**Kick-off memo: six-axis welding robot arm**

Integrators who build welding cells for makers of trailers, farm machines and steel frames need a robot arm that carries a heavy torch package or a gripper with a part. We plan 1,500 a year, at a middle price.

**Work**
- Payload 50 kg, its centre of gravity up to 200 mm ahead of the tool flange and 150 mm off its axis.
- Reach 2,050 mm from the vertical axis to the wrist centre.
- At least 150°/s on the three main axes, 220°/s on the first two wrist axes and 300°/s on the last.
- The arm must face every direction with no dead sector, and pass its load overhead to the rear without turning its base.
- The wrist bends 110° each way. The axes before and after that bend turn 300° each way.
- Repeatability within 0.1 mm.

**Fit**
- It stands on a 600 × 600 mm floor plate, held by M20 studs, and weighs 650 kg at most.
- Tool flange to ISO 9409-1-100-6-M8.
- The existing control cabinet supplies 200 V three-phase to the motors, 90 V to the brakes and 5 V to the encoders. Axis positions must survive with the cabinet off.
- Users need air at 6 bar, 24 V and six signals at the elbow.

**Shop conditions**
- Two shifts a day amid spatter, grinding dust and oil mist; body to IP54.
- No cable may hang outside across a joint.
- Mechanical stops on the three main axes must hold the drives' peak torque unharmed. After a full-speed collision with a stop, only small parts may need renewing.
- Any motor must be exchangeable in the cell without taking the arm off.

Processes and suppliers are open.

The designer's answer:

**1. Split the reach so that the load can pass overhead**

The shoulder axis J2 stands 150 mm ahead of J1 and 565 mm up. The lower arm is 870 mm long. The forearm is 1,016 mm long and offset by 170 mm. Reach is 150 + 870 + √(1,016² + 170²) = 2,050 mm.

A parallelogram rod could keep the elbow motor at the shoulder. But the forearm must turn from pointing forward, through in line with the lower arm, to pointing back. That is 180°, and the rod would meet its dead centre. So J3 has its own drive at the elbow, with 270° of travel.

**2. Keep the wrist motors behind the elbow**

Motors in the wrist would need power cables across J4, which turns 360° each way. Two 5.3 kg motors moved from the elbow to the wrist would also add 2 × 5.3 × 9.81 × 1.03 = 107 N m at J2. So the J4, J5 and J6 motors sit under a hood on the elbow. They drive a hollow reducer, a 32 mm tube inside it and an 18 mm shaft inside that. Mitre gears turn the last two drives round the wrist. No wire passes J4. The price is that J4 and J5 also turn the motors behind them, which the controller must correct.

**3. Size six drives for the stretched arm**

The farthest load is √(375² + 150²) = 404 mm from the wrist centre. At J2 it makes 50 × 9.81 × 2.304 = 1,130 N m; the arm's own weight brings that to an estimated 2,800. Motor torque below is standstill torque × ratio × 0.85. It falls with speed: 30 N m at 4,000 rpm would be 12.6 kW, from a 5 kW motor.

| Axis | Static need, N m | Rated / peak, N m | Motor gives, N m | Motor speed at rated axis speed, rpm |
|---|---|---|---|---|
| J1 | acceleration only | 1,960 / 4,900 | 3,460 | 3,960 of 4,000 |
| J2 | 2,800 | 3,130 / 7,800 | 3,290 | 3,760 of 4,000 |
| J3 | 1,000 | 1,300 / 3,000 | 1,345 | 3,850 of 4,000 |
| J4 | 210 | 360 / 800 | 401 | 4,920 of 5,000 |
| J5 | 210 | 300 / 700 | 401 | 4,920 of 5,000 |
| J6 | 75 | 170 / 420 | 279 | 4,850 of 5,000 |

With J4 and J5 also at full speed, the J6 motor would need about 5,020 rpm, so the controller holds it back slightly. At the brief's 300°/s it needs 4,270.

All reducers are bought cycloidal units. Their own angular-contact bearings carry the joints; the supplier must confirm the moment ratings.

**4. Iron up to the elbow, aluminium beyond**

A kilogram at the wrist costs J2 about 19 N m; in the base it costs nothing. Base, turret and lower arm are ductile iron. Elbow housing, forearm and wrist are A356. If J2's whole peak torque reached the lower arm's slim part, a box of about 160 × 74 mm, the stress would be around 50 MPa. The section therefore serves stiffness.

**5. Lead the cables through the axes**

Loops outside the joints would catch on fixtures. J1 and J3 have hollow reducers with lined pipes, 56 and 44 mm clear, and their motors stand beside the axis. J2's motor sits on its axis, so the arm's cables come from the opposite side, through a duct into the arm's hollow hub. A V-ring seals that turning gap.

At J1 the two bundles twist 180° each way over 1,050 and 1,130 mm, up to 171° a metre. At J2 it is 113° over 455 mm, the sharpest twist, and at J3 135° over 950 mm.

Four D cells keep the encoder counts. Air, 24 V and signals end at the elbow's outlet plate.

**6. Stops that leave no dead sector**

A fixed J1 pin 26 mm thick, meeting a dog 26 mm wide at 246 mm radius, would cost 6° at each end. The pin therefore stands on a lever that the dog swings over, and J1 gets its full 360°.

| Stop | Force at peak torque |
|---|---|
| J1 | 4,900 / 0.235 = 21 kN |
| J2, with the arm's weight | (7,800 + 2,800) / 0.244 = 43 kN |
| J3, with the load's weight | (3,000 + 1,000) / 0.157 = 25 kN |

In a collision the mild steel J1 pin folds. At J2 and J3 the buffers are crushed, and J2's block may bend.

Before release, J1's stop must be redrawn to hold 21 kN below yield and absorb a full-speed crash without the brake. J2 and J3 need steel rests that take the force before the buffers are overloaded, and their blocks, dowels and cast seats must then be recalculated for a crash, counting the energy of arm and rotors as well as the load's.

**7. Making 1,500 a year**

- **Sand casting:** base, turret, lower arm, elbow housing, hood, forearm, wrist body, wrist head and motor cover. The rooms inside need cores. Shapes get draft, usually 1.5°, and most milled faces 3 mm of stock.
- **Gravity die casting:** cable duct and lid, shallow shapes that leave a steel die easily.
- **Gears:** 16MnCr5, hobbed or milled, then case-hardened. Spur flanks run at 9 to 21 m/s, so a gear shop grinds them; it laps the mitres in pairs.
- **Drive tube, drive shaft and quill:** tempered 42CrMo4, turned, hardened only where seals or needles run.
- **Laser cutting:** flat 3 mm covers and the 8 mm connector plate.
- **Stamping:** the tie bracket, eight to a robot, 12,000 a year.
- **Milling and turning from stock:** stoppers, adapter, tool flange, cable pipes, gear case and acetal cable parts.
- **Die cutting:** the wrist gasket.
- **Bought:** motors with brakes and absolute encoders, reducers, bearings, seals, connectors, buffers and screws.

**8. Assembly and service**

1. Fit brackets, J1 stop and zero bracket to the base. Build the J1 reducer and centre gear into the turret, then screw it down from inside the base.
2. Fit the J1 pipe and motor, then the J2 reducer and motor.
3. Hang the lower arm, with its stoppers already dowelled.
4. Build the elbow on a bench: J3 reducer, drive shaft, then the J4 reducer with its gears and tube, then the motors. Screw it to the arm.
5. Add adapter and forearm. Build and shim the wrist aside, then plug it onto two splines; cones lead them in.
6. Fit duct and harnesses, tied at mid travel. Close the covers, grease each axis with its outlet open, and glue on the zero marks in the mastering fixture.

Each geared motor draws its pinion out with it: J1's is 105 mm across and its motor pilot 114.3. J6's motor comes out after J5's, which stands in its way. A plugged hole in the arm's hub lets a key reach J2's input screw. The arm must be propped first, because the brake leaves with the motor. The same goes for the forearm at J3, so before release the robot needs props that hold twice the static 2,800 and 1,000 N m, as the arm's weight is an estimate and a fitter works beneath it. Before a wrist motor is drawn, the load comes off the flange.

**9. Check against the brief**

| Target | Verdict |
|---|---|
| 50 kg at the stated offsets | Not shown: J2 has about a tenth in hand, by estimate, so the arm's weight must be worked out from the model |
| Reach 2,050 mm | Met |
| Speeds | Geared for 175, 250 and 355°/s, but not shown under load: raising the stretched arm at 150°/s takes 2,800 × 2.62 / 0.85 = 8.6 kW at J2, from a 5 kW motor, and raising the forearm takes 1,000 × 2.62 / 0.85 = 3.1 kW at J3, from 2.7 kW. Both motors must be checked on their torque curves, or enlarged |
| No dead sector; load overhead | Met: J1 360°, J3 270° |
| Wrist travel | Met: bend 125° each way, J4 and J6 360° each way |
| Repeatability 0.1 mm | Doubtful when the load reverses: the J5 and J6 splines and the J1 and J3 spur gears need closer fits, then a test |
| 600 × 600 mm plate, M20 studs | Met: base 534 mm wide and 524 long with its connector plate; plugs and zero pointer overhang above the floor. The studs' pull is still to be calculated |
| 650 kg | Met: 560 kg |
| Tool flange | Met: six M8 on 100 mm, outside 125 h8, recess 63 H7, pin hole 8 H7 |
| Cabinet supplies, stored positions, user services | Wired as asked; D cells of about 12 Ah last 12,000 h at 1 mA. The buyer must confirm that the cabinet gives 24 V, 1 A and J2's 36 A |
| IP54 | To be tested |
| Two shifts a day | Life not shown: suppliers must calculate it for the reducers, and for cables twisted 248° a metre at J2 |
| No outside cable across a joint | Met |
| Stops at peak torque | Not met: J1's pin is just at its yield point, J2's rubber buffer sees about 24 MPa, and J3's pads about 35. The blocks hold: J2's foot sees 360 MPa and yields at about 650; J3's dowels see 25,000 / 201 = 124 MPa |
| Collision damage | Not met at J1, whose stop relies on the brake; J2 and J3 to be recalculated with their steel rests, then tested |
| Motor exchange | Met in layout, but J2 and J3 still lack their props; to be tried on the first sample |
| Middle price | Not costed |

Known weak spots:
- The model still has the J1 stop that must be redrawn, and it lacks the steel rests and the props for J2 and J3.
- The made gears leave 0.8 arcmin of play at J5 and 1.9 at J6. At 375 mm, J5's share alone is 0.09 mm when the load reverses; J6's, at 150 mm, adds up to 0.08. With the arm stretched, the spur gears of J1 and J3 add up to 0.09 and 0.06.
- J1 has no buffer. The pin takes an estimated 1.5 kJ of a crash, and the brake must take the rest.
- J3's thin pads are used up by one crash.
- J4 and J6 have no hard stop. J5 has none but the castings themselves, whose strength in a crash must be calculated.

design.py (build123d, millimetres) builds the pieces and their assembly, and ends with product, the parts list, where each made piece names the folder of its shop programs. Its other words: bodies: what moves as one, the first standing still; joins: how the copies of a body hold; joints: a tree, each at 0 in the pose drawn; stops: copies that meet at the end of a range; couples: gears, screws, belts and cables; order: each copy with the way it comes from, and how far; show: about six seconds of the product at work; stands: false if it is held, hung or bolted down; mounted: what a wall, door or bench holds; yearly: how many are made in a year; spec: the ratings, loads, sizes and flows of such a product; drives: what moves each axis; tools: tool points with their payload; harnesses: wires and cables with their ends, holds and runs, cut to length; tolerances: datums, sizes and fits that matter, by piece. Part 1 of 5:

FILE: design.py
"""Its controller stands in a cabinet of its own."""
import math
from dataclasses import dataclass, replace
from functools import cache

from build123d import *


# ---------------------------------------------------------------- axes and pose
SHOULDER_OUT, SHOULDER_UP = 150, 565
LOWER_ARM, ELBOW_OFFSET, FOREARM, FLANGE_OUT = 870, 170, 1016, 175
ARM_BACK, FOREARM_DOWN, HEAD_DOWN = 22.5, 58, 32

# In the frames of the links X runs along the link, and Z along the joint's axis toward the lower arm's side.
WORLD = Location()
FLIP = Rot(180, 0, 0)
ALONG_X = Plane.YZ.location
SIDE = Plane.XZ.location
J2_AT = (-SHOULDER_OUT, SHOULDER_UP)
ARM = SIDE * Pos(*J2_AT) * Rot(0, 0, 90 - ARM_BACK)
ARM_TOP = ARM * Pos(LOWER_ARM, 0)
ELBOW = ARM_TOP * Rot(0, 0, 90 + ARM_BACK + FOREARM_DOWN)
FORE = ELBOW * Pos(0, -ELBOW_OFFSET) * ALONG_X  # z runs along J4
WRIST = ELBOW * Pos(FOREARM, -ELBOW_OFFSET)
HEAD = WRIST * Rot(0, 0, HEAD_DOWN)
TOOL = HEAD * ALONG_X  # z runs along J6

# ---------------------------------------------------------------- shop sizes
STOCK, DRAFT, LEAD, PLAY, SHEET = 3, 1.5, 0.5, 0.04, 3
SPOT_FACE = 1.5  # depth of a screw head's seat in a sand-cast cover
EDGE_BREAK = 0.4  # chamfer on the cut edges that a hand meets; they are drawn square
THREADS = {  # pitch, head, key, clearance hole, counterbore
    3: (0.5, 5.5, 2.5, 3.4, 6.5), 4: (0.7, 7, 3, 4.5, 8), 5: (0.8, 8.5, 4, 5.5, 10), 6: (1, 10, 5, 6.6, 11), 8: (1.25, 13, 6, 9, 14.5),
    10: (1.5, 16, 8, 11, 18), 12: (1.75, 18, 10, 13.5, 20), 16: (2, 24, 14, 17.5, 26), 20: (2.5, 30, 17, 24, 40)}
KEYS = {10: (3, 3, 1.8), 14: (5, 5, 3), 15: (5, 5, 3), 24: (8, 7, 4), 30: (5, 5, 3), 35: (10, 8, 5)}  # DIN 6885 width, height, depth; the 30 tube takes a small key
COUNTERSUNK = 2.24  # head of ISO 10642, in diameters
CORD, GLAND_WIDE, GLAND_DEEP = 2.5, 3.4, 2  # O-rings in faces
SHIM = 0.5  # DIN 988 shims are drawn at this thickness, and picked from 0.1 to 1 at assembly
SEAL_LEADS = {18: (1.1, 3), 25: (1.3, 3.5), 32: (1.4, 4), 55: (2, 5.5), 68: (2, 5.5)}  # DIN 3760 lead-in of 20 degrees for a lip: drop and length


def up(z):
    return Pos(0, 0, z)


def spun(angle):
    return Rot(0, 0, angle)


def polar(r, angle):
    return r * math.cos(math.radians(angle)), r * math.sin(math.radians(angle))


def circle_of(r, count, first=0):
    return [polar(r, first + k * 360 / count) for k in range(count)]


def corners_of(x0, x1, y0, y1, *radius):
    return [(x0, y0, *radius), (x1, y0, *radius), (x1, y1, *radius), (x0, y1, *radius)]


def both_sides(*half):
    """Points, and their mirror images across X in the way back."""
    return [*half, *[(x, -y, *rest) for x, y, *rest in half[::-1] if y]]


def seats(frame, points):
    return [frame * Pos(*p) for p in points]


def radial(frame, r, angle):
    return [frame * spun(angle) * Pos(r, 0)]


def facing(at, normal):
    return Plane(at, z_dir=normal).location


def seal_lead(d, end, way=1):
    """Two points of a half section: the taper that leads a shaft's upper (1) or lower (-1) end into its seal."""
    drop, long = SEAL_LEADS[round(d)]
    return [(d / 2, end - way * long), (d / 2 - drop, end)][::way]


@dataclass(eq=False)
class Screws:
    """A pattern of screws. Their heads bear on the seats, and the tapped piece begins a grip below."""
    name: str
    d: int
    length: int
    grip: float
    seats: list
    sunk: float = 0  # height of the counterbore over the seat
    spot: float = 0  # diameter of a spot face on the tapped piece
    through: float = 0  # the tap drill goes on to this depth
    fine: float = 0
    spare: float = 2  # pitches that the tap goes past the screw's tip

    @property
    def pitch(self):
        return self.fine or THREADS[self.d][0]

    @property
    def tapped(self):
        return self.length - self.grip + self.spare * self.pitch

    @property
    def tap_drill(self):
        return round(self.d - self.pitch + 0.01, 1)

    @property
    def drilled(self):
        return self.through or self.tapped + 2 * self.pitch

    @property
    def copies(self):
        return [f"{self.name}-{k + 1}" for k in range(len(self.seats))]


@dataclass(eq=False)
class Dowels:
    """Pins that stand half in each of two pieces; the seats lie in the joint. One that only clocks a register has a diamond head, relieved along x; the others are round or plain."""
    name: str
    d: int
    length: int
    seats: list
    kind: str = "diamond"
    copies = Screws.copies

    @property
    def reamed(self):
        return self.length / 2 + 1

    @property
    def pilot(self):
        return self.d - (0.2 if self.d <= 13 else 0.5)


@dataclass(eq=False)
class Bore:
    """A stepped bore: (diameter, depth) from its mouth inward. The steps that are seats get a lead-in."""
    mouth: Location
    steps: list
    seats: tuple = (0,)


@dataclass(eq=False)
class Pad:
    """A milled face, long along the x of its seat."""
    seat: Location
    long: float
    wide: float


@dataclass(frozen=True)
class Teeth:
    module: float
    count: int
    backlash: float = 0.1

    @property
    def r(self):
        return self.module * self.count / 2

    @property
    def tip(self):
        return self.r + self.module

    @property
    def root(self):
        return self.r - 1.25 * self.module


@dataclass(frozen=True)
class Motor:
    """AC servo motor with shaft seal, brake and absolute encoder: flange face at z = 0, shaft toward +z."""
    name: str
    side: float
    long: float
    flange: float
    pilot: float
    pilot_high: float
    circle: float
    screw: int
    shaft: int
    collar: float
    shaft_end: float
    end_screw: int
    rotor: tuple
    cap: tuple
    grams: int

    @property
    def holes(self):
        return circle_of(self.circle / 2, 4, 45)

    @property
    def washer(self):
        return self.shaft + 6, self.end_screw / 2


@dataclass(eq=False)
class Reducer:
    """Cycloidal reducer with its own main bearings: output face at z = 0, input toward +z. Radii, and heights over that face."""
    joint: str
    kind: str
    ratio: int
    home: Location
    carrier: float
    body: tuple
    flange: tuple
    spigot: tuple
    input: tuple  # bore, outside, end
    grams: tuple  # case, carrier, input, one main bearing

    @property
    def name(self):
        return f"{self.kind}, ratio {self.ratio}, with angular-contact main bearings"

    @property
    def gap(self):
        return (min(self.body[0], self.spigot[0]) - self.carrier) / 2


# ---------------------------------------------------------------- bought drives
LARGE = Motor("AC servo motor 5 kW 30 N m 4000 rpm 200 V, with brake 35 N m and absolute encoder", 174, 225, 18, 114.3, 5, 200, 12, 35, 8, 70, 8, (100, 120), (92, 42), 28000)
MEDIUM = Motor("AC servo motor 2.7 kW 12 N m 4000 rpm 200 V, with brake 12 N m and absolute encoder", 130, 170, 14, 110, 5, 145, 8, 24, 8, 42, 6, (74, 90), (84, 38), 13500)
SMALL = Motor("AC servo motor 1 kW 4 N m 5000 rpm 200 V, with brake 4 N m and absolute encoder", 90, 140, 10, 80, 5, 100, 6, 14, 6, 30, 5, (50, 66), (72, 34), 5300)
POWER_SOCKETS = {LARGE: 40, MEDIUM: 23}  # M40 and M23 servo connectors

J1_SEAT, J2_SEAT, J3_SEAT, J4_SEAT, J5_SEAT, J6_SEAT = 180, 88, 142, 246, -51, 160  # the output faces
J1 = Reducer("J1", "hollow cycloidal reducer 1960 N m", 59, up(J1_SEAT), 122, (175, 6), (175, 6, 80), (140, 88), (36, 62, 92), (21000, 18000, 4000, 1400))
J2 = Reducer("J2", "cycloidal reducer 3136 N m", 129, SIDE * Pos(*J2_AT, J2_SEAT) * FLIP, 124, (140, 8), (165, 78, 103), (138, 125), (0, 27.5, 175), (10000, 31000, 2300, 950))
J3 = Reducer("J3", "hollow cycloidal reducer 1300 N m", 59, ELBOW * up(J3_SEAT) * FLIP, 92, (108, 7), (128, 32, 54), (104, 80), (29.5, 50, 86), (5200, 9300, 2500, 500))
J4 = Reducer("J4", "hollow cycloidal reducer 400 N m", 59, FORE * up(J4_SEAT) * FLIP, 62, (79, 4), (94, 44, 70), (72, 92), (19, 36, 98), (4200, 4400, 1500, 230))
J5 = Reducer("J5", "cycloidal reducer 320 N m", 59, HEAD * up(J5_SEAT) * FLIP, 56, (64, 7), (82, 29, 47), (64, 50), (0, 12, 52), (1600, 2600, 200, 130))
J6 = Reducer("J6", "cycloidal reducer 170 N m", 41, TOOL * up(J6_SEAT) * FLIP, 49, (61, 3), (74, 26, 44), (56, 56), (0, 10, 58), (1700, 2600, 130, 90))
REDUCERS = (J1, J2, J3, J4, J5, J6)
OUTPUT_RINGS = {J1: 150, J2: 140, J3: 110, J4: 76, J5: 70, J6: 45}  # bores of the O-rings in the output faces, inside the screws

# ---------------------------------------------------------------- gears
# After hardening, a gear shop grinds the spur flanks to ISO 1328 grade 5 and laps the mitres in pairs; that is not listed as a step
# Each gear is thinned by its backlash. The free play adds up to 0.8 arcmin at J5 and 1.9 at J6.
J1_WHEEL, J1_PINION = Teeth(2.5, 92, 0.12), Teeth(2.5, 40, 0.12)
J3_WHEEL, J3_PINION = Teeth(2, 76), Teeth(2, 34)
ELBOW_WHEEL, ELBOW_PINION, WRIST_SPUR = Teeth(1.5, 64, 0.06), Teeth(1.5, 32, 0.06), Teeth(1.5, 48, 0.05)
J5_MITRE, J6_MITRE, MITRE_TOE = Teeth(2, 24, 0.02), Teeth(2, 15, 0.02), 0.74
# The slip splines stay soft, and their sockets are widened as much as the teeth are thinned: 0.1 and 0.06 of flank play. A cone leads each in while the fitter rocks head and flange.
J5_SPLINE, J6_SPLINE, J5_CONE, J6_CONE = Teeth(1, 22, 0.05), Teeth(0.8, 13, 0.03), 3, 2.5
WRIST_CENTRES = 2 * WRIST_SPUR.r
J6_PLANE, J5_PLANE, J4_PLANE, ELBOW_FACE = 102, 120, 136, 12  # the elbow's three gear pairs along the forearm
CENTRE_GEARS = {J1: (J1_WHEEL, 20, (80, 100, 10)), J3: (J3_WHEEL, 17, (70, 90, 10))}  # teeth, face, bearing
PINIONS = {"J1": (LARGE, J1_PINION, 83, 22), "J3": (MEDIUM, J3_PINION, 52, 18), "J4": (SMALL, ELBOW_PINION, 65, 14),
           "J5": (SMALL, ELBOW_PINION, 49, 14), "J6": (SMALL, ELBOW_PINION, 31, 14)}  # motor, teeth, end over the flange, face
PIPES = {J1: (68, 60, 106, 179), J3: (55, 48, 88, 152)}  # outside, bore, flange, length
PIPE_FLANGE, RING_PRESS = 5, 0.012  # the second is the k5 interference under the centre gears' bearings
LINERS, LINER_WALL, LINER_FLANGE, LINER_BARB = {J1: (76, 198), J3: (62, 162)}, 2, 3, 0.4  # flange, length
TUBE_FROM, TUBE_TO, TUBE_D, TUBE_SEAT, TUBE_SHOULDER, TUBE_SOCKET = 116, 762, 32, 30, 148, 24  # J5 drive tube
SHAFT_FROM, SHAFT_TO, SHAFT_D, SHAFT_SEAT, SHAFT_SOCKET = 89.5, 730, 18, 15, 18  # J6 drive shaft
TUBE_KEY, SHAFT_KEY, QUILL_KEY, CROSS_KEY, J5_INPUT_KEY = (128, 14), (107, 10), (-21.5, 12), (-78, 12), (-32, 20)  # middle, length
MITRE_TUBE_END, QUILL_END, NECK_BEARING, FLANGE_BEARING, NECK_END, NEEDLE_AT = -278, -300, -57, -148, -169, -268
CROSS_LOW, CROSS_HIGH, CROSS_END, SMALL_HUB, LARGE_HUB = 28, 64, 86, 30, 45  # from the cones' apex
BEARINGS = {"6816": (80, 100, 10), "6814": (70, 90, 10), "6806": (30, 42, 7), "6002": (15, 32, 9), "6305": (25, 62, 17),
            "6205": (25, 52, 15), "6901": (12, 24, 6), "6904": (20, 37, 9)}
BEARING_GRAMS = {"6816": 150, "6814": 134, "6806": 26, "6305": 230, "6205": 128, "6904": 37}
NECK_SEAL, CROSS_SEAL = (25, 62, 7), (25, 37, 5)  # they shut the wrist body's grease room at its two shafts; the bearings inside are open


def meshed(wheel, pinion, toward, turned=0):
    """How far a pinion that stands in that direction is turned to mesh."""
    return toward + 180 + 180 / pinion.count + (toward - turned) * wheel.count / pinion.count


# ---------------------------------------------------------------- motors' places
J1_TOWARD, J3_TOWARD, WRIST_TOWARD = 62, 14, {"J4": 139, "J5": 221, "J6": 300}
J1_MOTOR_AT, J3_MOTOR_AT = polar(J1_WHEEL.r + J1_PINION.r, J1_TOWARD), polar(J3_WHEEL.r + J3_PINION.r, J3_TOWARD)
WRIST_MOTOR_AT = {j: polar(ELBOW_WHEEL.r + ELBOW_PINION.r, a) for j, a in WRIST_TOWARD.items()}
J1_MOTOR_SEAT, J2_MOTOR_SEAT, J3_MOTOR_SEAT, WRIST_MOTOR_SEAT = 354, -95, 4, 84
MOTORS = {"J1": (LARGE, Pos(*J1_MOTOR_AT, J1_MOTOR_SEAT) * spun(180) * FLIP), "J2": (LARGE, SIDE * Pos(*J2_AT, J2_MOTOR_SEAT) * spun(-90)),
          "J3": (MEDIUM, ELBOW * Pos(*J3_MOTOR_AT, J3_MOTOR_SEAT) * spun(90)),
          **{j: (SMALL, FORE * Pos(*at, WRIST_MOTOR_SEAT)) for j, at in WRIST_MOTOR_AT.items()}}
ROTORS = {"J1": Pos(*J1_MOTOR_AT, J1_MOTOR_SEAT) * spun(meshed(J1_WHEEL, J1_PINION, J1_TOWARD)) * FLIP, "J2": MOTORS["J2"][1] * spun(90),
          "J3": ELBOW * Pos(*J3_MOTOR_AT, J3_MOTOR_SEAT) * spun(meshed(J3_WHEEL, J3_PINION, J3_TOWARD)),
          **{j: MOTORS[j][1] * spun(meshed(ELBOW_WHEEL, ELBOW_PINION, a)) for j, a in WRIST_TOWARD.items()}}
MOTOR_SCREWS = {j: Screws(f"{j} motor screw", m.screw, {12: 35, 8: 30, 6: 20}[m.screw], m.flange, seats(home * up(-m.flange) * FLIP, m.holes),
                          **({"spot": 26, "spare": 1.5, "through": 13} if m is SMALL else {})) for j, (m, home) in MOTORS.items()}
END_SCREWS = {j: Screws(f"{j} pinion screw", m.end_screw, {8: 20, 6: 16, 5: 12}[m.end_screw], 1 + m.washer[1], [ROTORS[j] * up(m.shaft_end + 1 + m.washer[1])])
              for j, (m, *_) in PINIONS.items()}
END_SCREWS["J2"] = Screws("J2 input screw", 8, 110, 95, [J2.home * up(18) * FLIP])

NECK = WRIST * Plane((0, 0, 0), (0, 0, -1), (1, 0, 0)).location
J5_WHEEL_MITRE = WRIST * spun(180 + 180 / J5_MITRE.count)
SECOND_TURN = meshed(WRIST_SPUR, WRIST_SPUR, 0, 180 - HEAD_DOWN)
CROSS_AXES = [WRIST * spun(180), HEAD * Pos(WRIST_CENTRES, 0) * spun(SECOND_TURN)]
J6_WHEEL_MITRE = HEAD * Plane((WRIST_CENTRES, 0, 0), (0, 0, 1), (-1, 0, 0)).location * spun(180 / J6_MITRE.count + SECOND_TURN)

# ---------------------------------------------------------------- base
BASE_FRONT, BASE_REAR, BASE_HALF, BASE_SIDE, FOOT_SIDE = -224, 292, 184, 256, 267
BASE_RELIEF, FOOT_TOP, LEDGE, GUTTER_BOSS, DECK_UNDER, DECK, HUMP = 7, 29, 128, 170, 156, 178, 198
PLATE, WINDOW = 8, (-158, 158, 24, 150)
# A cover in a cross-shaped rebate shuts the room from the floor. It is screwed against a land, inside which a step squeezes its foam tape from 3 to 2
FLOOR_CROSS, FLOOR_SEAT, FLOOR_LAND, FLOOR_STEP, FOAM = ((-217, 285, 176), (-149, 93, 250)), 11, 16, 2, (8, 3)
REAR = Plane.YZ.offset(BASE_REAR).location
PANEL = REAR * up(PLATE)
POWER_AT, SIGNAL_AT, AIR_AT, BOARD_AT, BATTERY_AT = (-104, 86), (-48, 86), (-144, 134), (22, 86), (112, 86)
SOCKET_CUT, SOCKET_HOLES = (35, 86), corners_of(-16, 16, -51.5, 51.5)
BATTERY_BOX, BATTERY_HOLES, LID_HOLES, CELLS = 78, corners_of(-30, 30, -46, 46), [(0, -46), (0, 46)], corners_of(-18, 18, -18, 18)
BOARD, BOARD_HOLES, BOARD_LIFT = (76, 104, 1.6), corners_of(-33, 33, -47, 47), 10
BOARD_HOME = REAR * Pos(*BOARD_AT, -BOARD_LIFT) * Rot(0, 180, 0)
STOP_PIVOT, STOP_LONG, STOP_HALF, STOP_THICK, STOP_SWING = 198, 48, 21, 24.8, 40
STOP_PIN_D, STOP_SHOULDER, STOP_SUNK, DOG_HALF = 26, 25, 15, 13
STOP_HOME = Pos(STOP_PIVOT, 0, J1_SEAT)
ZERO_HOME = Pos(-205, 0, J1_SEAT)

ANCHORS = Screws("Anchor stud", 20, 27, 27, seats(up(27), corners_of(-188, 172, -228, 228)), sunk=6)
EYES = Screws("Lifting eye", 12, 20, 0, [Pos(x, side * y, LEDGE - 2) * spun(a) for x, y, a in ((-126, 222, -50), (240, 212, 15)) for side in (-1, 1)], spot=32)
PLATE_SCREWS = Screws("Connector plate screw", 6, 20, PLATE, seats(PANEL, [(y * side, z) for side in (-1, 1) for y, z in ((214, 26), (214, 106), (140, 172), (48, 166))]))
SOCKET_SCREWS = Screws("Connector screw", 4, 10, 4, [s for at in (POWER_AT, SIGNAL_AT) for s in seats(PANEL * Pos(*at, 4), SOCKET_HOLES)], through=PLATE + 3)
BATTERY_SCREWS = Screws("Battery box screw", 4, 16, 9, seats(PANEL * Pos(*BATTERY_AT, 9), BATTERY_HOLES), through=PLATE + 3)
BATTERY_LID_SCREWS = Screws("Battery lid screw", 4, 10, 4, seats(PANEL * Pos(*BATTERY_AT, 13), LID_HOLES))
BOARD_POSTS = Screws("Board post", 3, 6, 0, seats(BOARD_HOME * up(-BOARD_LIFT), BOARD_HOLES), through=PLATE + 3)
BOARD_SCREWS = Screws("Board screw", 3, 6, BOARD[2], seats(BOARD_HOME * up(BOARD[2]), BOARD_HOLES))
STOP_SOCKET, STOP_SCREW = Bore(STOP_HOME, [(STOP_SHOULDER, STOP_SUNK)]), Screws("Stop pivot", 20, 27, 0, [STOP_HOME * up(-STOP_SUNK)], spare=1.5)
ZERO_SCREWS = Screws("Zero bracket screw", 8, 40, 28, seats(ZERO_HOME * up(28), [(0, -22), (0, 22)]))
SIDE_PADS = [Pad(Plane((268, side * 237, 66), (1, 0, 0), (0, side, 0)).location, 40, 124) for side in (-1, 1)]
SIDE_HOLES = Screws("Fork bracket hole", 12, 16, 0, [pad.seat * Pos(0, z * side) for pad, side in zip(SIDE_PADS, (1, -1)) for z in (42, -20)])
EARTH_SCREW = Screws("Earth screw", 6, 12, 0, [SIDE_PADS[0].seat * Pos(2, -48)])
BASE_BOND = Screws("Base earth screw", 6, 12, 1, [Pos(*at, 124) * FLIP for at in ((130, -136), (200, 136))], spot=26)
FLOOR_SCREWS = Screws("Bottom cover screw", 5, 10, SHEET, seats(up(FLOOR_SEAT - SHEET) * FLIP, both_sides(
    (277, 47), (277, 140), (205, 168), (110, 168), (60, 242), (-28, 242), (-116, 242), (-156, 168), (-209, 130), (-209, 43))))
PLATE_BOND = Screws("Plate earth screw", 6, 10, 1, [REAR * Pos(-143, 44, -1) * FLIP], through=PLATE + 3)
GUTTER_SCREWS = Screws("Gutter screw", 10, 12, 0, [Pos(-18, -183, GUTTER_BOSS - 2)], spot=18)
BASE_FEET = [Pad(Pos(x, side * 222) * spun(90) * FLIP, 96, wide) for x, wide in ((-190, 72), (168, 84)) for side in (-1, 1)]
BASE_BACK = Pad(REAR * Pos(0, 102), 2 * BASE_SIDE, 196)
BASE_TOP, ZERO_PAD = Pad(up(J1_SEAT + 4), 272, 272), Pad(ZERO_HOME * spun(90), 78, 32)
BASE_REGISTER = Bore(up(J1_SEAT + 4), [(2 * J1.carrier, 4), (PIPES[J1][0], 34)], (0, 1))
BASE_UNDER = Bore(up(DECK_UNDER - STOCK) * FLIP, [(240, STOCK), (PIPES[J1][0] + 2 * GLAND_WIDE, STOCK + GLAND_DEEP)], ())
J1_OUT = Screws("J1 output screw", 16, 45, J1_SEAT - DECK_UNDER, seats(up(DECK_UNDER) * FLIP, circle_of(100, 12, 15)))
J1_DOWEL = Dowels("J1 dowel", 10, 20, radial(up(J1_SEAT) * FLIP, 100, 180))
J1_PIPE_HOME = up(DECK_UNDER)
J1_PIPE_SCREWS = Screws("J1 pipe screw", 6, 16, PIPE_FLANGE, seats(J1_PIPE_HOME * FLIP * up(PIPE_FLANGE), circle_of(45, 4, 45)))

# ---------------------------------------------------------------- turret
TURRET_UNDER, TURRET_RIM, TURRET_R, DRUM_R, DRUM_TOP, DOG_UNDER, DOG_TOP, DOG_WEB = 260, 280, 198, 170, 350, 234, 277, 100
WALL_NEAR, WALL_FAR, WALL_R = -11, -50, 175
BOX_X, BOX_TOP, BOX_NEAR, TUNNEL_TOP, TUNNEL_END = (22, 120), 568, 46, 418, 211
TUNNEL_SECTION = corners_of(*BOX_X, 338, TUNNEL_TOP - 2, 5)
FRONT_BUFFER_PLAN = SIDE * Pos(-215, 321, 19) * spun(158)
FRONT_BUFFER, REAR_BUFFER_AT = FRONT_BUFFER_PLAN * ALONG_X, (94, -19, 602)
BUFFERS, NUT_ROOM = Screws("J2 buffer", 10, 25, 16, [FRONT_BUFFER, Pos(*REAR_BUFFER_AT)]), 20
J1_CASE = Screws("J1 case screw", 12, 80, 61, seats(J1.home * up(19) * FLIP, [polar(158, -a * 22.5) for a in range(4, 18)]), sunk=14)
J1_GEAR_SCREWS = Screws("J1 centre gear screw", 8, 25, 11, seats(J1.home * up(J1.input[2] + 11), circle_of(53, 6)), sunk=10)
J2_CASE = Screws("J2 case screw", 12, 45, 25, seats(J2.home * up(J2.flange[1]) * FLIP, circle_of(154, 16, 11.25)))
RIM_HOLES = Screws("Stop dog hole", 8, 8, 0, seats(up(TURRET_RIM), [polar(186, a) for a in (*range(195, 271, 15), *range(105, 136, 15))]))
DOG_HOLE = Screws("Dog hole", 5, 0, DOG_TOP - DOG_UNDER, [Pos(-224, 0, DOG_UNDER) * FLIP])
TURRET_BORE = Bore(up(TURRET_UNDER - STOCK) * FLIP, [(356, STOCK), (2 * J1.spigot[0], 13)], (1,))
TURRET_SEATS = Bore(up(295) * FLIP, [(100, 10), (93, 12), (90, 22), (72, 58)], (0, 2))  # the bearing floats, 1 off its floor
J2_REGISTER = Bore(SIDE * Pos(*J2_AT, WALL_NEAR), [(334, 4), (2 * J2.spigot[0], 28)], (1,))
J1_MOTOR_PAD, J2_MOTOR_PAD = [Pad(MOTORS[j][1] * FLIP, 180, 180) for j in ("J1", "J2")]
J1_PILOT, J2_PILOT = [Bore(MOTORS[j][1] * FLIP, [(LARGE.pilot, 8)]) for j in ("J1", "J2")]
BOX_COVER, TUNNEL_COVER, COVER_CORNER = (98, 126), (98, 118), 6
BOX_PAD, TUNNEL_PAD = Pad(SIDE * Pos(71, 502, BOX_NEAR), *BOX_COVER), Pad(Pos(71, -115, TUNNEL_TOP), *TUNNEL_COVER)
BOX_SCREWS = Screws("Box cover screw", 6, 12, SHEET, seats(BOX_PAD.seat * up(SHEET), corners_of(-40, 40, -54, 54)), spare=4)
TUNNEL_SCREWS = Screws("Tunnel cover screw", 6, 12, SHEET, seats(TUNNEL_PAD.seat * up(SHEET), corners_of(-41, 41, -50, 44)))
DUCT_PAD = Pad(SIDE * Pos(71, 361, TUNNEL_END), 102, 120)
MOTOR_COVER_FAR, MOTOR_COVER_WALL = 244, 5
MOTOR_COVER_GRIP = MOTOR_COVER_WALL - SPOT_FACE
MOTOR_COVER_SCREWS = Screws("Motor cover screw", 6, 16, MOTOR_COVER_GRIP, [facing((x, MOTOR_COVER_FAR + MOTOR_COVER_GRIP, 340), (0, 1, 0)) for x in (8, 78, 148)], sunk=SPOT_FACE + 1)
MOTOR_GROMMET = facing((-20, 50, 392), (0, 1, 0))

# ---------------------------------------------------------------- cable duct from the turret to the J2 axis
DUCT_R, DUCT_JOINT, DUCT_FLANGE, DUCT_TOP, DUCT_RIM_WIDE = 62, 236, 6, 264, 16
DUCT_SCREWS = Screws("Duct screw", 8, 20, 6, seats(SIDE * up(TUNNEL_END + 6), [(42, 333), (76, 333)]), sunk=6)
DUCT_LID_SCREWS = Screws("Duct lid screw", 6, 16, DUCT_FLANGE - 1, seats(SIDE * up(DUCT_JOINT + DUCT_FLANGE - 1),
                         [(-188, 602), (-106, 595), (-183, 523), (-85, 420), (-17, 348), (-4, 490), (76, 408), (98, 332)]), sunk=2)
LID_SCALLOP, LID_FLUTE = 16, DUCT_LID_SCREWS.seats[5:7]  # the crown stands back round each screw, and between these two
DUCT_GROMMET = SIDE * Pos(*J2_AT, TUNNEL_END + 7)
# A V-ring V-100A sits on a collar on the duct's back, and its lip runs in a recess of the arm's hub
DUCT_SEAL = SIDE * Pos(*J2_AT, TUNNEL_END) * FLIP
V_RING_HIGH, V_RING_BODY, V_RING_FITTED = 6, 6.8, 9
COLLAR_D, COLLAR_BORE, COLLAR_HIGH, COLLAR_LAND = 100, 88, 6, 110

# ---------------------------------------------------------------- lower arm
BOSS_R, BOSS_SKIRT, BOSS_RIM, WEB_TOP, HUB_R, HUB_FLOOR = 154, 32, 158, 128, 74, 106
ARM_PARTING, ARM_HALF, ARM_FACE, TOP_R, TOP_FACE, TOP_FLOOR, ARM_WALL = 150, 83, 200, 109, 220, 160, 10
HUB_TOP = ARM_FACE + 6
HUB_ROOM_R, HUB_ROOF, HUB_MOUTH = 58, 194, 96
HUB_TRACK = Bore(ARM * up(HUB_TOP), [(120, HUB_TOP - TUNNEL_END + V_RING_FITTED)], ())  # for the V-ring's lip
BOLT_GROUPS = (65, 185, 305)
J2_OUTER = Screws("J2 outer screw", 12, 45, 27, seats(ARM * up(J2_SEAT + 27), [polar(112, g + 13 * k) for g in BOLT_GROUPS for k in range(-2, 3)]), sunk=40)
J2_INNER = Screws("J2 inner screw", 16, 50, 27, seats(ARM * up(J2_SEAT + 27), [polar(87, g + 10 * k) for g in BOLT_GROUPS for k in (-1, 1)]), sunk=90)
J2_DOWEL = Dowels("J2 dowel", 10, 20, radial(ARM * up(J2_SEAT), 105, 245))
J3_OUT = Screws("J3 output screw", 12, 35, TOP_FLOOR - J3_SEAT, seats(ARM_TOP * up(TOP_FLOOR), [polar(70, g + 22 * k) for g in (0, 120, 240) for k in (-1.5, -0.5, 0.5, 1.5)]))
J3_DOWEL = Dowels("J3 dowel", 10, 20, radial(ARM_TOP * up(J3_SEAT), 70, 60))
J3_PIPE_HOME = ARM_TOP * up(TOP_FLOOR) * FLIP
J3_PIPE_SCREWS = Screws("J3 pipe screw", 5, 12, PIPE_FLANGE, seats(J3_PIPE_HOME * FLIP * up(PIPE_FLANGE), circle_of(37, 3)))
ARM_COVER = (146, 138)
ARM_PAD, TOP_PAD = Pad(ARM * Pos(183, 0, ARM_FACE + 1), *ARM_COVER), Pad(ARM_TOP * Pos(-14, 0, TOP_FACE), 246, 218)
ARM_COVER_SCREWS = Screws("Arm cover screw", 6, 12, SHEET, seats(ARM_PAD.seat * up(SHEET), corners_of(-64, 64, -60, 60)))
ELBOW_COVER_SCREWS = Screws("Elbow cover screw", 6, 12, SHEET, seats(ARM_TOP * up(TOP_FACE + SHEET), both_sides((93, 30), (39, 89), (-58, 95), (-121, 62))))
BLANK_SCREWS = Screws("Blanking screw", 6, 12, 0, seats(ARM_TOP * up(TOP_FACE), both_sides((-116, 92))))
ELBOW_PLUG_AT = (27, -59)
ARM_BOND = Screws("Arm earth screw", 6, 12, 1, [ARM * Pos(216, -30, 121)], spot=26)
ARM_LOW_SEAT = Bore(ARM * up(J2_SEAT - 7) * FLIP, [(272, STOCK), (2 * J2.carrier, 7)], (1,))
ARM_TOP_UNDER = Pad(ARM_TOP * up(J3_SEAT - 4) * FLIP, 204, 204)
ARM_TOP_SEAT = Bore(ARM_TOP_UNDER.seat, [(2 * J3.carrier, 4), (PIPES[J3][0], 28)], (0, 1))
ARM_TOP_FLOOR = Bore(ARM_TOP * up(TOP_FLOOR + STOCK), [(160, STOCK), (PIPES[J3][0] + 2 * GLAND_WIDE, STOCK + GLAND_DEEP)], ())
J3_TRAVEL, J3_LUG, J3_PAD = 270, (46, 44), (42, 17, 10, 3)  # the elbow's lug; a buffer's length, width, height and plate
J3_LUG_PLAN, J3_STOP_SEAT = Pos(120.5, -104) * spun(-30), 137
J2_STOPPER_HOME, J3_STOPPER_HOME = ARM * up(74), ARM * up(J3_STOP_SEAT)
REAR_STOPPER_HOME = ELBOW * spun(-J3_TRAVEL - 2) * J3_LUG_PLAN * Pos(0, -J3_LUG[1] - J3_PAD[2], J3_STOP_SEAT)  # the lug's back meets its buffer
J2_STOPPER_PAD, J3_STOPPER_PAD = Pad(J2_STOPPER_HOME * Pos(248, 69) * FLIP, 96, 106), Pad(J3_STOPPER_HOME * Pos(709, 46) * FLIP, 62, 48)
REAR_STOPPER_PAD = Pad(REAR_STOPPER_HOME * Pos(0, -37) * FLIP, 44, 50)
J2_STOPPER_SCREWS = Screws("J2 stopper screw", 12, 30, 12, seats(J2_STOPPER_PAD.seat * up(12), corners_of(-26, 26, 11.5, 34.5)), sunk=13)
J3_STOPPER_SCREWS = Screws("J3 stopper screw", 8, 20, 8, seats(J3_STOPPER_PAD.seat * up(8), [(-9, -14), (15, -8)]), sunk=12)
REAR_STOPPER_SCREWS = Screws("J3 rear stopper screw", 8, 20, 8, seats(REAR_STOPPER_PAD.seat * up(8), [(-11, -11), (11, -11)]), sunk=12)
STOPPER_SCREWS = (J2_STOPPER_SCREWS, J3_STOPPER_SCREWS, REAR_STOPPER_SCREWS)
J2_STOPPER_DOWEL, J3_STOPPER_DOWEL, REAR_STOPPER_DOWEL = STOPPER_DOWELS = [Dowels(f"{name} dowel", d, long, [pad.seat * Pos(*at)], "round") for name, d, long, pad, at in (
    ("J2 stopper", 16, 28, J2_STOPPER_PAD, (0, 23)), ("J3 stopper", 16, 28, J3_STOPPER_PAD, (-11, 8)), ("J3 rear stopper", 16, 28, REAR_STOPPER_PAD, (0, 9)))]
J2_STOPPER = [(206, 22, 4), (290, 22, 4), (288, 107, 4), (275, 112, 4), (206, 82, 4)]
J3_STOPPER, REAR_STOPPER = [(678, 22, 4), (722, 22, 4), (776, 98, 2), (743, 126, 2), (678, 60, 4)], corners_of(-22, 22, -62, 0, 1)
J2_STOPPER_STEP, J2_STOPPER_HIGH, J2_STOPPER_FOOT, J2_STOPPER_SUNK, J2_STOPPER_ROOT, J3_STOPPER_HIGH = 72, 75, 24, 14, 4, J3_PAD[1]
J3_BUFFERS = [home * up(-J3_STOPPER_HIGH / 2) * Rot(-90, 0, 0) for home in (ELBOW * J3_LUG_PLAN * up(J3_STOP_SEAT), REAR_STOPPER_HOME)]
J3_BUFFER_SCREWS = [Screws(f"{name} buffer screw", 4, 10, J3_PAD[3], seats(home * up(J3_PAD[3]), [(-13, 0), (13, 0)])) for name, home in zip(("Front", "Rear"), J3_BUFFERS)]

# ---------------------------------------------------------------- elbow housing
CASE_NEAR, CASE_FAR, CASE_FRONT, CASE_NOSE, CASE_SEAT, MOTOR_WALL, GEARBOX_FLOOR = 116, -130, 112, 176, 88, 86, 100
NOSE_R = 95
HOOD_SLOPE, HOOD_LIFT, HOOD_FLANGE, HOOD_HIGH, HOOD_WALL = 35, 180, 5, 115, 4
HOOD_PLANE = Plane((*polar(HOOD_LIFT, 270 - HOOD_SLOPE), 0), (*polar(1, -HOOD_SLOPE), 0), (*polar(1, 270 - HOOD_SLOPE), 0))
HOOD = ELBOW * HOOD_PLANE.location
HOOD_RIM = [(252, -129, 6), (252, 90, 6), (214, 115, 10), (-30, 115, 20), (-126, 92, 6), (-126, -129, 6)]
HOOD_GRIP = HOOD_FLANGE - SPOT_FACE
HOOD_SCREWS = Screws("Hood screw", 6, 16, HOOD_GRIP, seats(HOOD * up(HOOD_GRIP), [(243, -90), (243, -5), (243, 80), (168, 107), (74, 107), (-28, 106), (-74, 95), (-117, 83),
                                                                                  (-118, -20), (-117, -121), (-28, -122), (74, -122), (168, -122)]), sunk=SPOT_FACE + 1, spare=3.5)
HOOD_PAD = Pad(HOOD * Pos(66, -7), 420, 252)
J3_CASE = Screws("J3 case screw", 10, 40, 22, seats(J3.home * up(J3.flange[1]) * FLIP, circle_of(118, 8, 22.5)))
J3_GEAR_SCREWS = Screws("J3 centre gear screw", 6, 20, 10, seats(J3.home * up(J3.input[2] + 10), circle_of(44.5, 6)), sunk=8)
J3_REGISTER = Bore(ELBOW * up(CASE_SEAT + STOCK), [(260, STOCK), (2 * J3.spigot[0], 31)], (1,))
J3_SEATS = Bore(ELBOW * up(36), [(90, 10), (82, 12), (72, 20), (58, 38)], (0, 2))  # the bearing floats, 1 off its floor
J3_MOTOR_PAD, J3_PILOT = Pad(MOTORS["J3"][1] * FLIP, 134, 134), Bore(MOTORS["J3"][1] * FLIP, [(MEDIUM.pilot, 7)])
J4_FACE = Pad(FORE * up(CASE_NOSE), 192, 192)
J4_REGISTER = Bore(J4_FACE.seat, [(2 * J4.spigot[0], 24)])
# A retainer holds the J6 shaft's bearing in its seat; its screws are reached through the J6 gear
RETAINER_SEAT, RETAINER = GEARBOX_FLOOR + 1, (28, 54, 2)
RETAINER_FACE, SHAFT_SEAT_BORE = Bore(FORE * up(RETAINER_SEAT + 2), [(RETAINER[1] + 4, 2)], ()), Bore(FORE * up(RETAINER_SEAT), [(32, 9), (24, 12)])
RETAINER_HOLES = circle_of(21, 3, 60)
RETAINER_SCREWS = Screws("Retainer screw", 4, 10, RETAINER[2], seats(FORE * up(RETAINER_SEAT + RETAINER[2]), RETAINER_HOLES), spare=1.5)
PILOT_GAP = 0.2  # under the wrist motors' pilots, so that their flanges seat
WRIST_PILOTS = [Bore(MOTORS[j][1] * FLIP * up(STOCK), [(SMALL.pilot, STOCK + SMALL.pilot_high + PILOT_GAP)], ()) for j in WRIST_TOWARD]
J4_CASE = Screws("J4 case screw", 6, 40, 26, seats(J4.home * up(J4.flange[1]) * FLIP, circle_of(86.5, 12, 15)))
J4_GEAR_SCREWS = Screws("J4 gear screw", 5, 16, 6, seats(J4.home * up(J4.input[2] + 6), circle_of(29, 4, 45)), sunk=7)
OUTLET = ELBOW * up(CASE_FAR) * FLIP
OUTLET_PLATE = [(2, -48, 8), (2, 78, 8), (-176, 78, 8), (-176, 10, 8), (-146, -48, 8)]
OUTLET_PAD = Pad(OUTLET * Pos(-87, 15), 182, 130)
OUTLET_SCREWS = Screws("Outlet plate screw", 6, 12, SHEET, seats(OUTLET * up(SHEET), [(-7, -39), (-7, 69), (-87, 69), (-167, 69), (-167, 12), (-140, -39), (-74, -39)]))
TOOL_SOCKET_AT, TOOL_AIR_AT, J3_GLAND_AT = (-141, 14), (-124, 42), (-120, -13)
LEDGE_HOLES = Screws("Equipment hole", 8, 10, 0, [ELBOW * facing((121, -299, z), (0, -1, 0)) for z in (-40, 40)])

# ---------------------------------------------------------------- forearm and wrist
ADAPTER_R, TUBE_ROOT, TUBE_FLANGE, TUBE_R, TUBE_WALL, TUBE_END, END_FLANGE = 81, 277, 24, 60, 8, 858, 20
WRIST_JOINT, WRIST_FLANGE, WRIST_R, NECK_HALF, DISC_R, WRIST_TOP = TUBE_END - FOREARM, 23, 60, 32, 70, 74
ROOT_R, END_R = ADAPTER_R - 1, WRIST_R + 1  # the forearm's flanges
J4_OUT = Screws("J4 output screw", 8, 30, 15, seats(FORE * up(J4_SEAT + 15), circle_of(48, 8, 22.5)), sunk=20)
J4_DOWEL = Dowels("J4 dowel", 6, 16, radial(FORE * up(J4_SEAT), 52, 0))
FLANGE_WASHER = (8.4, 13.5, 4)
ROOT_SCREWS = Screws("Forearm screw", 8, 45, TUBE_FLANGE + FLANGE_WASHER[2], seats(FORE * up(TUBE_ROOT + TUBE_FLANGE + FLANGE_WASHER[2]), circle_of(71, 12, 15)))
ROOT_DOWEL = Dowels("Forearm dowel", 6, 16, radial(FORE * up(TUBE_ROOT), 71, 0))
ROOT_SEAT_R, WRIST_GROUPS, SCALLOP_R, SCALLOP_SWEEP, SCALLOP = 63, (45, 135, 225, 315), 69, 15, (50, 4)  # the seats of the flanges' screws
WRIST_SCREWS = Screws("Wrist screw", 8, 40, END_FLANGE + FLANGE_WASHER[2], seats(FORE * up(TUBE_END - END_FLANGE - FLANGE_WASHER[2]) * FLIP,
                      [polar(51, g + k) for g in WRIST_GROUPS for k in (-18, 0, 18)]))
WRIST_DOWEL = Dowels("Wrist dowel", 6, 16, radial(FORE * up(TUBE_END), 50, 90))
FOREARM_BOSSES = (378, 722)
FOREARM_HOLES = Screws("Forearm hole", 8, 8, 0, [FORE * facing((-70, y, z), (-1, 0, 0)) for z in FOREARM_BOSSES for y in (-20, 20)])
FOREARM_ENDS = [Pad(FORE * up(TUBE_ROOT) * FLIP, 164, 164), Pad(FORE * up(TUBE_END), 126, 126)]
FOREARM_BORES = [Bore(FOREARM_ENDS[0].seat, [(116, 5)]), Bore(FOREARM_ENDS[1].seat, [(76, WRIST_JOINT - NECK_END + 1), (56, 22)])]
WRIST_BORE = Bore(WRIST * ALONG_X * up(NECK_END) * FLIP, [(62, FLANGE_BEARING + 17 - NECK_END), (52, 153)], (0, 1))
NECK_GROOVE = (65, FLANGE_BEARING - SHIM - 2, 2.15)  # DIN 472 for a 62 bore: diameter, from, width
WRIST_UNDER, WRIST_OVER = Pad(WRIST * up(J5_SEAT - 3) * FLIP, 142, 142), Pad(WRIST * up(WRIST_TOP), 54, 54)
WRIST_SEAT = Bore(WRIST_UNDER.seat, [(2 * J5.carrier, 3)])
J5_POCKETS, J5_CIRCLE, J5_POCKET_WIDE = [(-119, -71), (-30, 30), (71, 119)], 47, 16
J5_OUT = Screws("J5 output screw", 8, 25, 11, seats(WRIST * up(J5_SEAT + 11), [polar(J5_CIRCLE, a * side) for a in (9, 71, 95, 119) for side in (-1, 1)]))
J5_DOWEL = Dowels("J5 dowel", 6, 16, radial(WRIST * up(J5_SEAT) * FLIP, J5_CIRCLE, 180))  # pressed into the wrist body, as the case covers the back of this carrier
HEAD_R, HEAD_NEAR, HEAD_FAR, HEAD_PAD, HEAD_FRONT, HEAD_RING = 88, -56, -97.5, 76, 116, 75
CROSS_BORES = [Bore(WRIST_OVER.seat, [(37, WRIST_TOP - CROSS_LOW), (33.5, 56)]), Bore(HEAD * Pos(WRIST_CENTRES, 0, HEAD_PAD), [(37, HEAD_PAD - CROSS_LOW), (33.5, 76)])]
CLIP_GROOVE, CLIP_FROM = (39, 1.6), CROSS_HIGH + SHIM - 0.1
HEAD_BACK, HEAD_SIDE, HEAD_FACE = Pad(HEAD * up(HEAD_FAR) * FLIP, 178, 178), Pad(HEAD * Pos(80, 0, HEAD_PAD), 66, 78), Pad(TOOL * up(HEAD_FRONT), 152, 152)
J5_REGISTER, J6_REGISTER = Bore(HEAD_BACK.seat, [(165, 17.5), (2 * J5.body[0], 41)], (1,)), Bore(HEAD_FACE.seat, [(2 * J6.spigot[0], 13), (38, 44)])
CAP_THICK, CAP_BOSS, CAP_HOME = 7, 16, J5.home * up(J5.flange[2])
J5_CASE = Screws("J5 case screw", 6, 35, 18 + CAP_THICK, seats(J5.home * up(J5.flange[2] + CAP_THICK), circle_of(75, 12, 15)))
J6_CASE = Screws("J6 case screw", 5, 30, 18, seats(J6.home * up(J6.flange[1]) * FLIP, circle_of(67.5, 12, 15)))
# The tool flange is ISO 9409-1-100-6-M8: outside 125 h8, recess 63 H7, pin hole 8 H7.
FLANGE_D, FLANGE_RECESS, RECESS_DEEP, FLANGE_CIRCLE = 125, 63, 6, 100
J6_OUT = Screws("Flange screw", 8, 20, 6, seats(TOOL * up(J6_SEAT + 6), circle_of(41, 6, 15)), sunk=10)
J6_DOWEL = Dowels("J6 dowel", 6, 12, radial(TOOL * up(J6_SEAT), 39, 105))
TOOL_HOLES = Screws("Tool hole", 8, 17, 0, seats(TOOL * up(FLANGE_OUT), circle_of(FLANGE_CIRCLE / 2, 6, 30)))
TOOL_PIN = Dowels("Tool pin hole", 8, 16, radial(TOOL * up(FLANGE_OUT), FLANGE_CIRCLE / 2, 180))
GEAR_CASE, GEAR_FLOOR, GEAR_TOP, GEAR_ROOM, GASKET = both_sides((-58, 0, 10), (-34, 46, 10), (103, 46, 10), (130, 0, 10)), 84, 96, 79, 0.8
GASKET_FREE = 1
GEAR_CASE_SCREWS = Screws("Gear case screw", 5, 12, 2.5, seats(HEAD * up(HEAD_PAD + 2.5), both_sides((73, 28), (99, 13))), sunk=8)
GEAR_CASE_DOWELS = [Dowels(f"Gear case {name}", 5, 10, radial(HEAD * Pos(103, 0, HEAD_PAD), 29, angle), kind) for name, angle, kind in (("dowel", 90, "plain"), ("pin", -90, "diamond"))]
GEAR_ROOMS = [Bore(HEAD * Pos(x, 0, GEAR_TOP), [(GEAR_ROOM, GEAR_TOP - GEAR_FLOOR), (d, GEAR_TOP - HEAD_PAD + 1)], (1,)) for x, d in ((0, 35), (WRIST_CENTRES, 30))]
WRIST_COVER_SCREWS = Screws("Wrist cover screw", 5, 12, SHEET + GASKET, seats(HEAD * up(GEAR_TOP + GASKET + SHEET), both_sides((-48, 0), (-28, 38), (36, 38), (98, 38), (120, 0))))
SPUR_SCREWS = Screws("Spur gear screw", 5, 12, 3, [axis * up(CROSS_END + 3) for axis in CROSS_AXES])
LARGE_SET = facing((0, 15, -36), (0, 1, 0))  # set screw in the large mitre gear's hub


# Each inlet opens into the gear room on the reducer's input side, and each outlet lies beyond the reducer, so that fresh grease drives the spent grease through it.
# A gear room's own plug is opened first, to flush that room, and again after the first warm run, to let off the pressure.
def grease_way(name, seat, deep, spare=2):
    return Screws(name, 10, 8, 0, [seat], through=deep, fine=1, spare=spare)


def collar_way(name, seat, deep):
    return Screws(name, 12, 12, 0, [seat], spot=20, through=deep, fine=1.5)


J1_PLUG_R, J1_PLUG_TOWARD = 159, 212
J1_CROSS_WAY = Screws("J1 grease way", 5, 0, 48, [spun(J1_PLUG_TOWARD) * Pos(118, 0, 290) * Rot(0, -122, 0)])  # from the gear room to its plug
J1_VENT, J1_INLET = collar_way("J1 grease plug", Pos(*polar(J1_PLUG_R, J1_PLUG_TOWARD), DRUM_TOP), 42), grease_way("J1 grease nipple", facing((J1_MOTOR_AT[0], 218, 300), (0, 1, 0)), 22)
J1_OUTLET, J1_DRAIN = collar_way("J1 outlet plug", facing((0, 181, 167), (0, 1, 0)), 125), Screws("J1 drain", 8, 0, 11, [Pos(0, 61, J1_SEAT)])

J2_OUTLET, J2_INLET = collar_way("J2 grease plug", ARM * Pos(*polar(103, 138), WEB_TOP - 1.5), 24), grease_way("J2 grease nipple", SIDE * Pos(J2_AT[0], J2_AT[1] + 106, -86) * FLIP, 50)
J2_CROSS_WAY = Screws("J2 grease way", 5, 0, 51, [ARM * spun(138) * Pos(53, 0, J2_SEAT - 1) * Rot(0, -113, 0)])  # from the room inside the O-ring to the outlet
J2_KEY_HOLE = grease_way("J2 key plug", ARM * up(HUB_FLOOR), 16)  # a key reaches the input's screw through it, so the motor comes off with the arm in place
J3_VENT, J3_INLET = grease_way("J3 grease plug", ELBOW * facing((177.3, J3_MOTOR_AT[1], 40), (1, 0, 0)), 34), grease_way("J3 grease nipple", ELBOW * Pos(0, 92, 0) * FLIP, 62)
J3_OUTLET_PLAN = ARM_TOP * spun(-60) * up(J3_SEAT)
J3_OUTLET, J3_DRAIN = grease_way("J3 outlet plug", J3_OUTLET_PLAN * Pos(TOP_R, 0, 9) * ALONG_X, 69), Screws("J3 drain", 6, 0, 8, [J3_OUTLET_PLAN * Pos(45, 0) * FLIP])
GEARBOX_PLUG = grease_way("Gearbox grease plug", ELBOW * Pos(136, -204, 104), 42)
GEARBOX_INLET = grease_way("Gearbox grease nipple", FORE * spun(WRIST_TOWARD["J6"]) * facing((110.4, 0, 132), (1, 0, 0)), 14, spare=4)
J4_OUTLET = grease_way("J4 outlet plug", FORE * spun(270) * Pos(ADAPTER_R, 0, J4_SEAT + 14) * ALONG_X, 66)
WRIST_WAYS = [grease_way("Wrist grease plug", WRIST * spun(angle) * ALONG_X * up(36), 12) for angle in (-60, 60)]  # a nipple takes the place of one plug for filling
J5_OUTLET = grease_way("J5 outlet plug", CAP_HOME * up(CAP_BOSS), 13, spare=3)
HEAD_WAYS = [grease_way("Head grease plug", HEAD * facing((102, side * HEAD_RING, 0), (0, side, 0)), 58) for side in (-1, 1)]
GEAR_CASE_END = Edge.make_line(*[corner[:2] for corner in GEAR_CASE[:2]])  # from this face, grease goes through the spur gears, the second cross shaft's bearings and J6
J6_INLET = grease_way("Gear case plug", HEAD * up(GEAR_FLOOR + 3) * facing(GEAR_CASE_END @ 0.5, (GEAR_CASE_END % 0.5).rotate(Axis.Z, 90)), 14)
J6_OUTLET = grease_way("J6 outlet plug", TOOL * up(FLANGE_OUT - RECESS_DEEP), 13, spare=3)
BOSS_HOLE = Screws("Arm boss hole", 10, 12, 0, [ARM * Pos(*polar(136, 119), BOSS_RIM + 6)])

# ---------------------------------------------------------------- tie brackets and guide of the harness
BRACKET_THICK, BRACKET_WIDE, BRACKET_FOOT, BRACKET_RISE, BRACKET_TONGUE, TONGUE_WIDE, BRACKET_HOLES = 3, 36, (-9, 14), 14, 48, 20, [(0, -10), (0, 10)]
DUCT_WAY = 134
BRACKETS = {"base": Pos(112, 122, 70) * spun(155) * FLIP, "deck": Pos(150, 66, 118) * spun(150) * FLIP,
            "turret": Pos(-36, 108, DRUM_TOP + 8) * spun(90), "tunnel": Pos(71, -140, DRUM_TOP - 1) * spun(90),
            "duct": SIDE * Pos(*J2_AT, TUNNEL_END + 9) * spun(DUCT_WAY) * Pos(-205, 0), "arm": ARM * Pos(180, 0, 120),
            "elbow": ELBOW * Pos(-54, -14, -22) * spun(185) * FLIP, "outlet": OUTLET * Pos(-48, -5, SHEET) * spun(-70)}
BRACKET_SCREWS = {where: Screws(f"{where.capitalize()} bracket screw", 5, 10, BRACKET_THICK, seats(home * up(BRACKET_THICK), BRACKET_HOLES), spare=4 if where == "duct" else 2)
                  for where, home in BRACKETS.items()}
BRACKET_SEATS = {where: Bore(home * Pos(2, 0, STOCK), [(46, STOCK)], ()) for where, home in BRACKETS.items()}
GUIDE, GUIDE_EYE, GUIDE_MOUTH = (16, 56, 42), 30, 2.5  # the bundle turns and slides in it on its way to J3: thickness, width, height; bore; chamfer
GUIDE_PAD = Pad(ARM_TOP * Pos(-96, 0, 170), GUIDE[0] + 12, GUIDE[1] + 12)
GUIDE_HOME = GUIDE_PAD.seat * Pos(-GUIDE[0] / 2, 0, GUIDE[2] / 2) * ALONG_X
GUIDE_SCREWS = Screws("Cable guide screw", 5, 50, GUIDE[2], seats(GUIDE_PAD.seat * up(GUIDE[2]), both_sides((0, 22))))


# ---------------------------------------------------------------- zero marks
def on_rim(frame, r, angle, z, lean=0):
    return frame * spun(angle) * Pos(r, 0, z) * Rot(0, 90 + lean, 0)


# Two ticks at each axis stand in line when the lower arm is upright, and forearm and flange point straight ahead. Each plate is glued on with the axis in the mastering fixture.
MARK, TICK = (6, 8, 1), (5, 0.15, 0.3)
MARK_LAND, MARK_LAND_FOOT = (12, 14), ARM_TOP * spun(-45) * Pos(TOP_R + 1, 0, ARM_PARTING - 3)
MARKS = [("Zero bracket", ZERO_HOME * Pos(9, 0, ZERO_SCREWS.grip)), ("J1 reducer case", on_rim(WORLD, J1.flange[0], 180, 213)),
         ("J2 reducer case", on_rim(ARM, J2.body[0], 135 + ARM_BACK, 27)), ("Lower arm", on_rim(ARM, BOSS_R - 1.85, 135, 38, 1)),
         ("Lower arm", MARK_LAND_FOOT * Rot(0, 90 - DRAFT, 0) * Pos(-MARK_LAND[1] / 2, 0)), ("J3 reducer case", on_rim(ELBOW, J3.body[0], -135, 130)),
         ("J4 reducer case", on_rim(FORE, J4.body[0], 60, J4_SEAT - 9)), ("Forearm adapter", on_rim(FORE, ADAPTER_R, 60, J4_SEAT + 2)),
         ("Wrist body", on_rim(WRIST, DISC_R, 90, J5_SEAT)), ("Wrist head", HEAD * spun(90) * Pos(DISC_R + 6, 0, HEAD_NEAR)),
         ("J6 reducer case", on_rim(TOOL, J6.body[0], 270, J6_SEAT - 8)), ("Tool flange", on_rim(TOOL, FLANGE_D / 2, 270, J6_SEAT + 2))]


# ================================================================ sketches and features
def chamfered(corners):
    """Corners (x, y), (x, y, radius) or (x, y, -chamfer), with the chamfers worked out."""
    out = []
    for before, (x, y, *size), after in zip(corners[-1:] + corners[:-1], corners, corners[1:] + corners[:1]):
        if size and size[0] < 0:
            out += [(x - size[0] * (u - x) / math.hypot(u - x, v - y), y - size[0] * (v - y) / math.hypot(u - x, v - y)) for u, v, *_ in (before, after)]
        else:
            out.append((x, y, *size))
    return out


def outline(corners, on=WORLD):
    corners = chamfered(list(corners))
    if sum(a[0] * b[1] - a[1] * b[0] for a, b in zip(corners, corners[1:] + corners[:1])) < 0:
        corners.reverse()
    with BuildSketch() as sketch:
        Polygon(*[c[:2] for c in corners], align=None)
        for x, y, *radius in corners:
            if radius:
                fillet(sketch.vertices().sort_by_distance((x, y, 0))[0], radius[0])
    return on * sketch.sketch


def section(corners, on=WORLD):
    """Half section (radius, height) of a round body."""
    return outline(corners, on * SIDE)


def disc(r, on=WORLD):
    with BuildSketch() as sketch:
        Circle(r)
    return on * sketch.sketch


def slab(long, wide, radius, on=WORLD):
    return outline(corners_of(-long / 2, long / 2, -wide / 2, wide / 2, *[radius] * bool(radius)), on)


def keyhole(r, corners, on=WORLD, centre=(0, 0)):
    """A circle that runs on by its two tangents into corners, which go round counter-clockwise."""
    def touch(x, y, side):
        x, y = x - centre[0], y - centre[1]
        return math.degrees(math.atan2(y, x) + side * math.acos(r / math.hypot(x, y)))
    start, end = touch(*corners[-1][:2], 1), touch(*corners[0][:2], -1)
    arc = [Vector(centre) + polar(r, a) for a in (start, start + (end - start) % 360 / 2, end)]
    with BuildSketch() as sketch:
        with BuildLine():
            ThreePointArc(*arc)
            Polyline(arc[2], *[c[:2] for c in corners], arc[0])
        make_face()
        for x, y, *radius in corners:
            if radius:
                fillet(sketch.vertices().sort_by_distance((x, y, 0))[0], radius[0])
    return on * sketch.sketch


def half_tooth(teeth, r, pitch_r=None):
    """Half the angle that an involute tooth of 20 degrees takes at radius r."""
    pitch_r = pitch_r or teeth.r
    base = pitch_r * math.cos(math.radians(20))
    rolled = [math.tan(a) - a for a in (math.acos(base / pitch_r), math.acos(min(1, base / r)))]
    return math.degrees((math.pi * teeth.module / 2 - teeth.backlash) / (2 * pitch_r) + rolled[0] - rolled[1])


def toothed(teeth, on=WORLD, socket=False):
    """A spur gear's outline, or that of the splined socket that takes it."""
    if socket:
        teeth = Teeth(teeth.module, teeth.count, -teeth.backlash)
    root, tip = (teeth.r - teeth.module - 0.1, teeth.tip + 0.2) if socket else (teeth.root, teeth.tip + 0.05)
    foot = max(root, teeth.r * math.cos(math.radians(20)))
    foot = root if foot < root + 0.1 else foot
    step, edges = 360 / teeth.count, []
    for k in range(teeth.count):
        rise, fall, coming = [[polar(r, a * step + side * half_tooth(teeth, r)) for r in (root, foot, (2 * foot + tip) / 3, tip)] for a, side in ((k, -1), (k, 1), (k + 1, -1))]
        edges += [Edge.make_three_point_arc(*rise[1:]), Edge.make_line(rise[3], fall[3]), Edge.make_three_point_arc(*fall[1:]), Edge.make_line(fall[0], coming[0])]
        edges += [Edge.make_line(*flank[:2]) for flank in (rise, fall) if foot > root]
    face = Face(Wire(edges))
    return on * (face if face.normal_at().Z > 0 else -face)


def cut_teeth(teeth, z0, z1):
    extrude(up(z0) * Face(Wire.make_circle(teeth.tip + 2), [toothed(teeth).outer_wire()]), z1 - z0, dir=(0, 0, 1), mode=Mode.SUBTRACT)


def mitre_head(teeth):
    """Half section of a mitre gear's rim, its apex at the origin: heel, tip, toe and the floor inside the toe."""
    heel, tip = [(teeth.r + v * math.sqrt(0.5), -teeth.r + v * math.sqrt(0.5)) for v in (-1.75 * teeth.module, teeth.module)]
    return [heel, tip, *[(r * MITRE_TOE, z * MITRE_TOE) for r, z in (tip, heel)]]


def mitre_flank(teeth, height, side=1):
    """A point of a tooth gap's flank on the back cone, so high over the pitch cone."""
    back = teeth.r * math.sqrt(2)
    v, u = polar(back + height, 180 / (teeth.count * math.sqrt(2)) - half_tooth(teeth, back + height, back))
    return Vector(teeth.r + (v - back) * math.sqrt(0.5), side * u, -teeth.r + (v - back) * math.sqrt(0.5))


def cut_mitre_teeth(teeth):
    heights = (-1.25 * teeth.module, teeth.r * math.sqrt(2) * (math.cos(math.radians(20)) - 1), 0, 1.2 * teeth.module)
    ends = []
    for along in (MITRE_TOE - 0.03, 1.05):
        left, right = [[mitre_flank(teeth, h, side) * along for h in heights] for side in (1, -1)]
        ends.append(Wire([Edge.make_line(right[0], left[0]), Edge.make_line(*left[:2]), Edge.make_three_point_arc(*left[1:]), Edge.make_line(left[3], right[3]),
                          Edge.make_three_point_arc(*right[:0:-1]), Edge.make_line(right[1], right[0])]))
    with PolarLocations(0, teeth.count):
        add(Solid.make_loft(ends, ruled=True), mode=Mode.SUBTRACT)


def keyway_of(shaft):
    """Width of the hub's keyway, and how far it reaches from the axis."""
    wide, high, deep = KEYS[shaft]
    return wide, shaft / 2 + high - deep + 0.3


def cut_keyway(shaft, z0, z1):
    wide, reach = keyway_of(shaft)
    extrude(outline(corners_of(0, reach, -wide / 2, wide / 2), up(z0)), z1 - z0, mode=Mode.SUBTRACT)
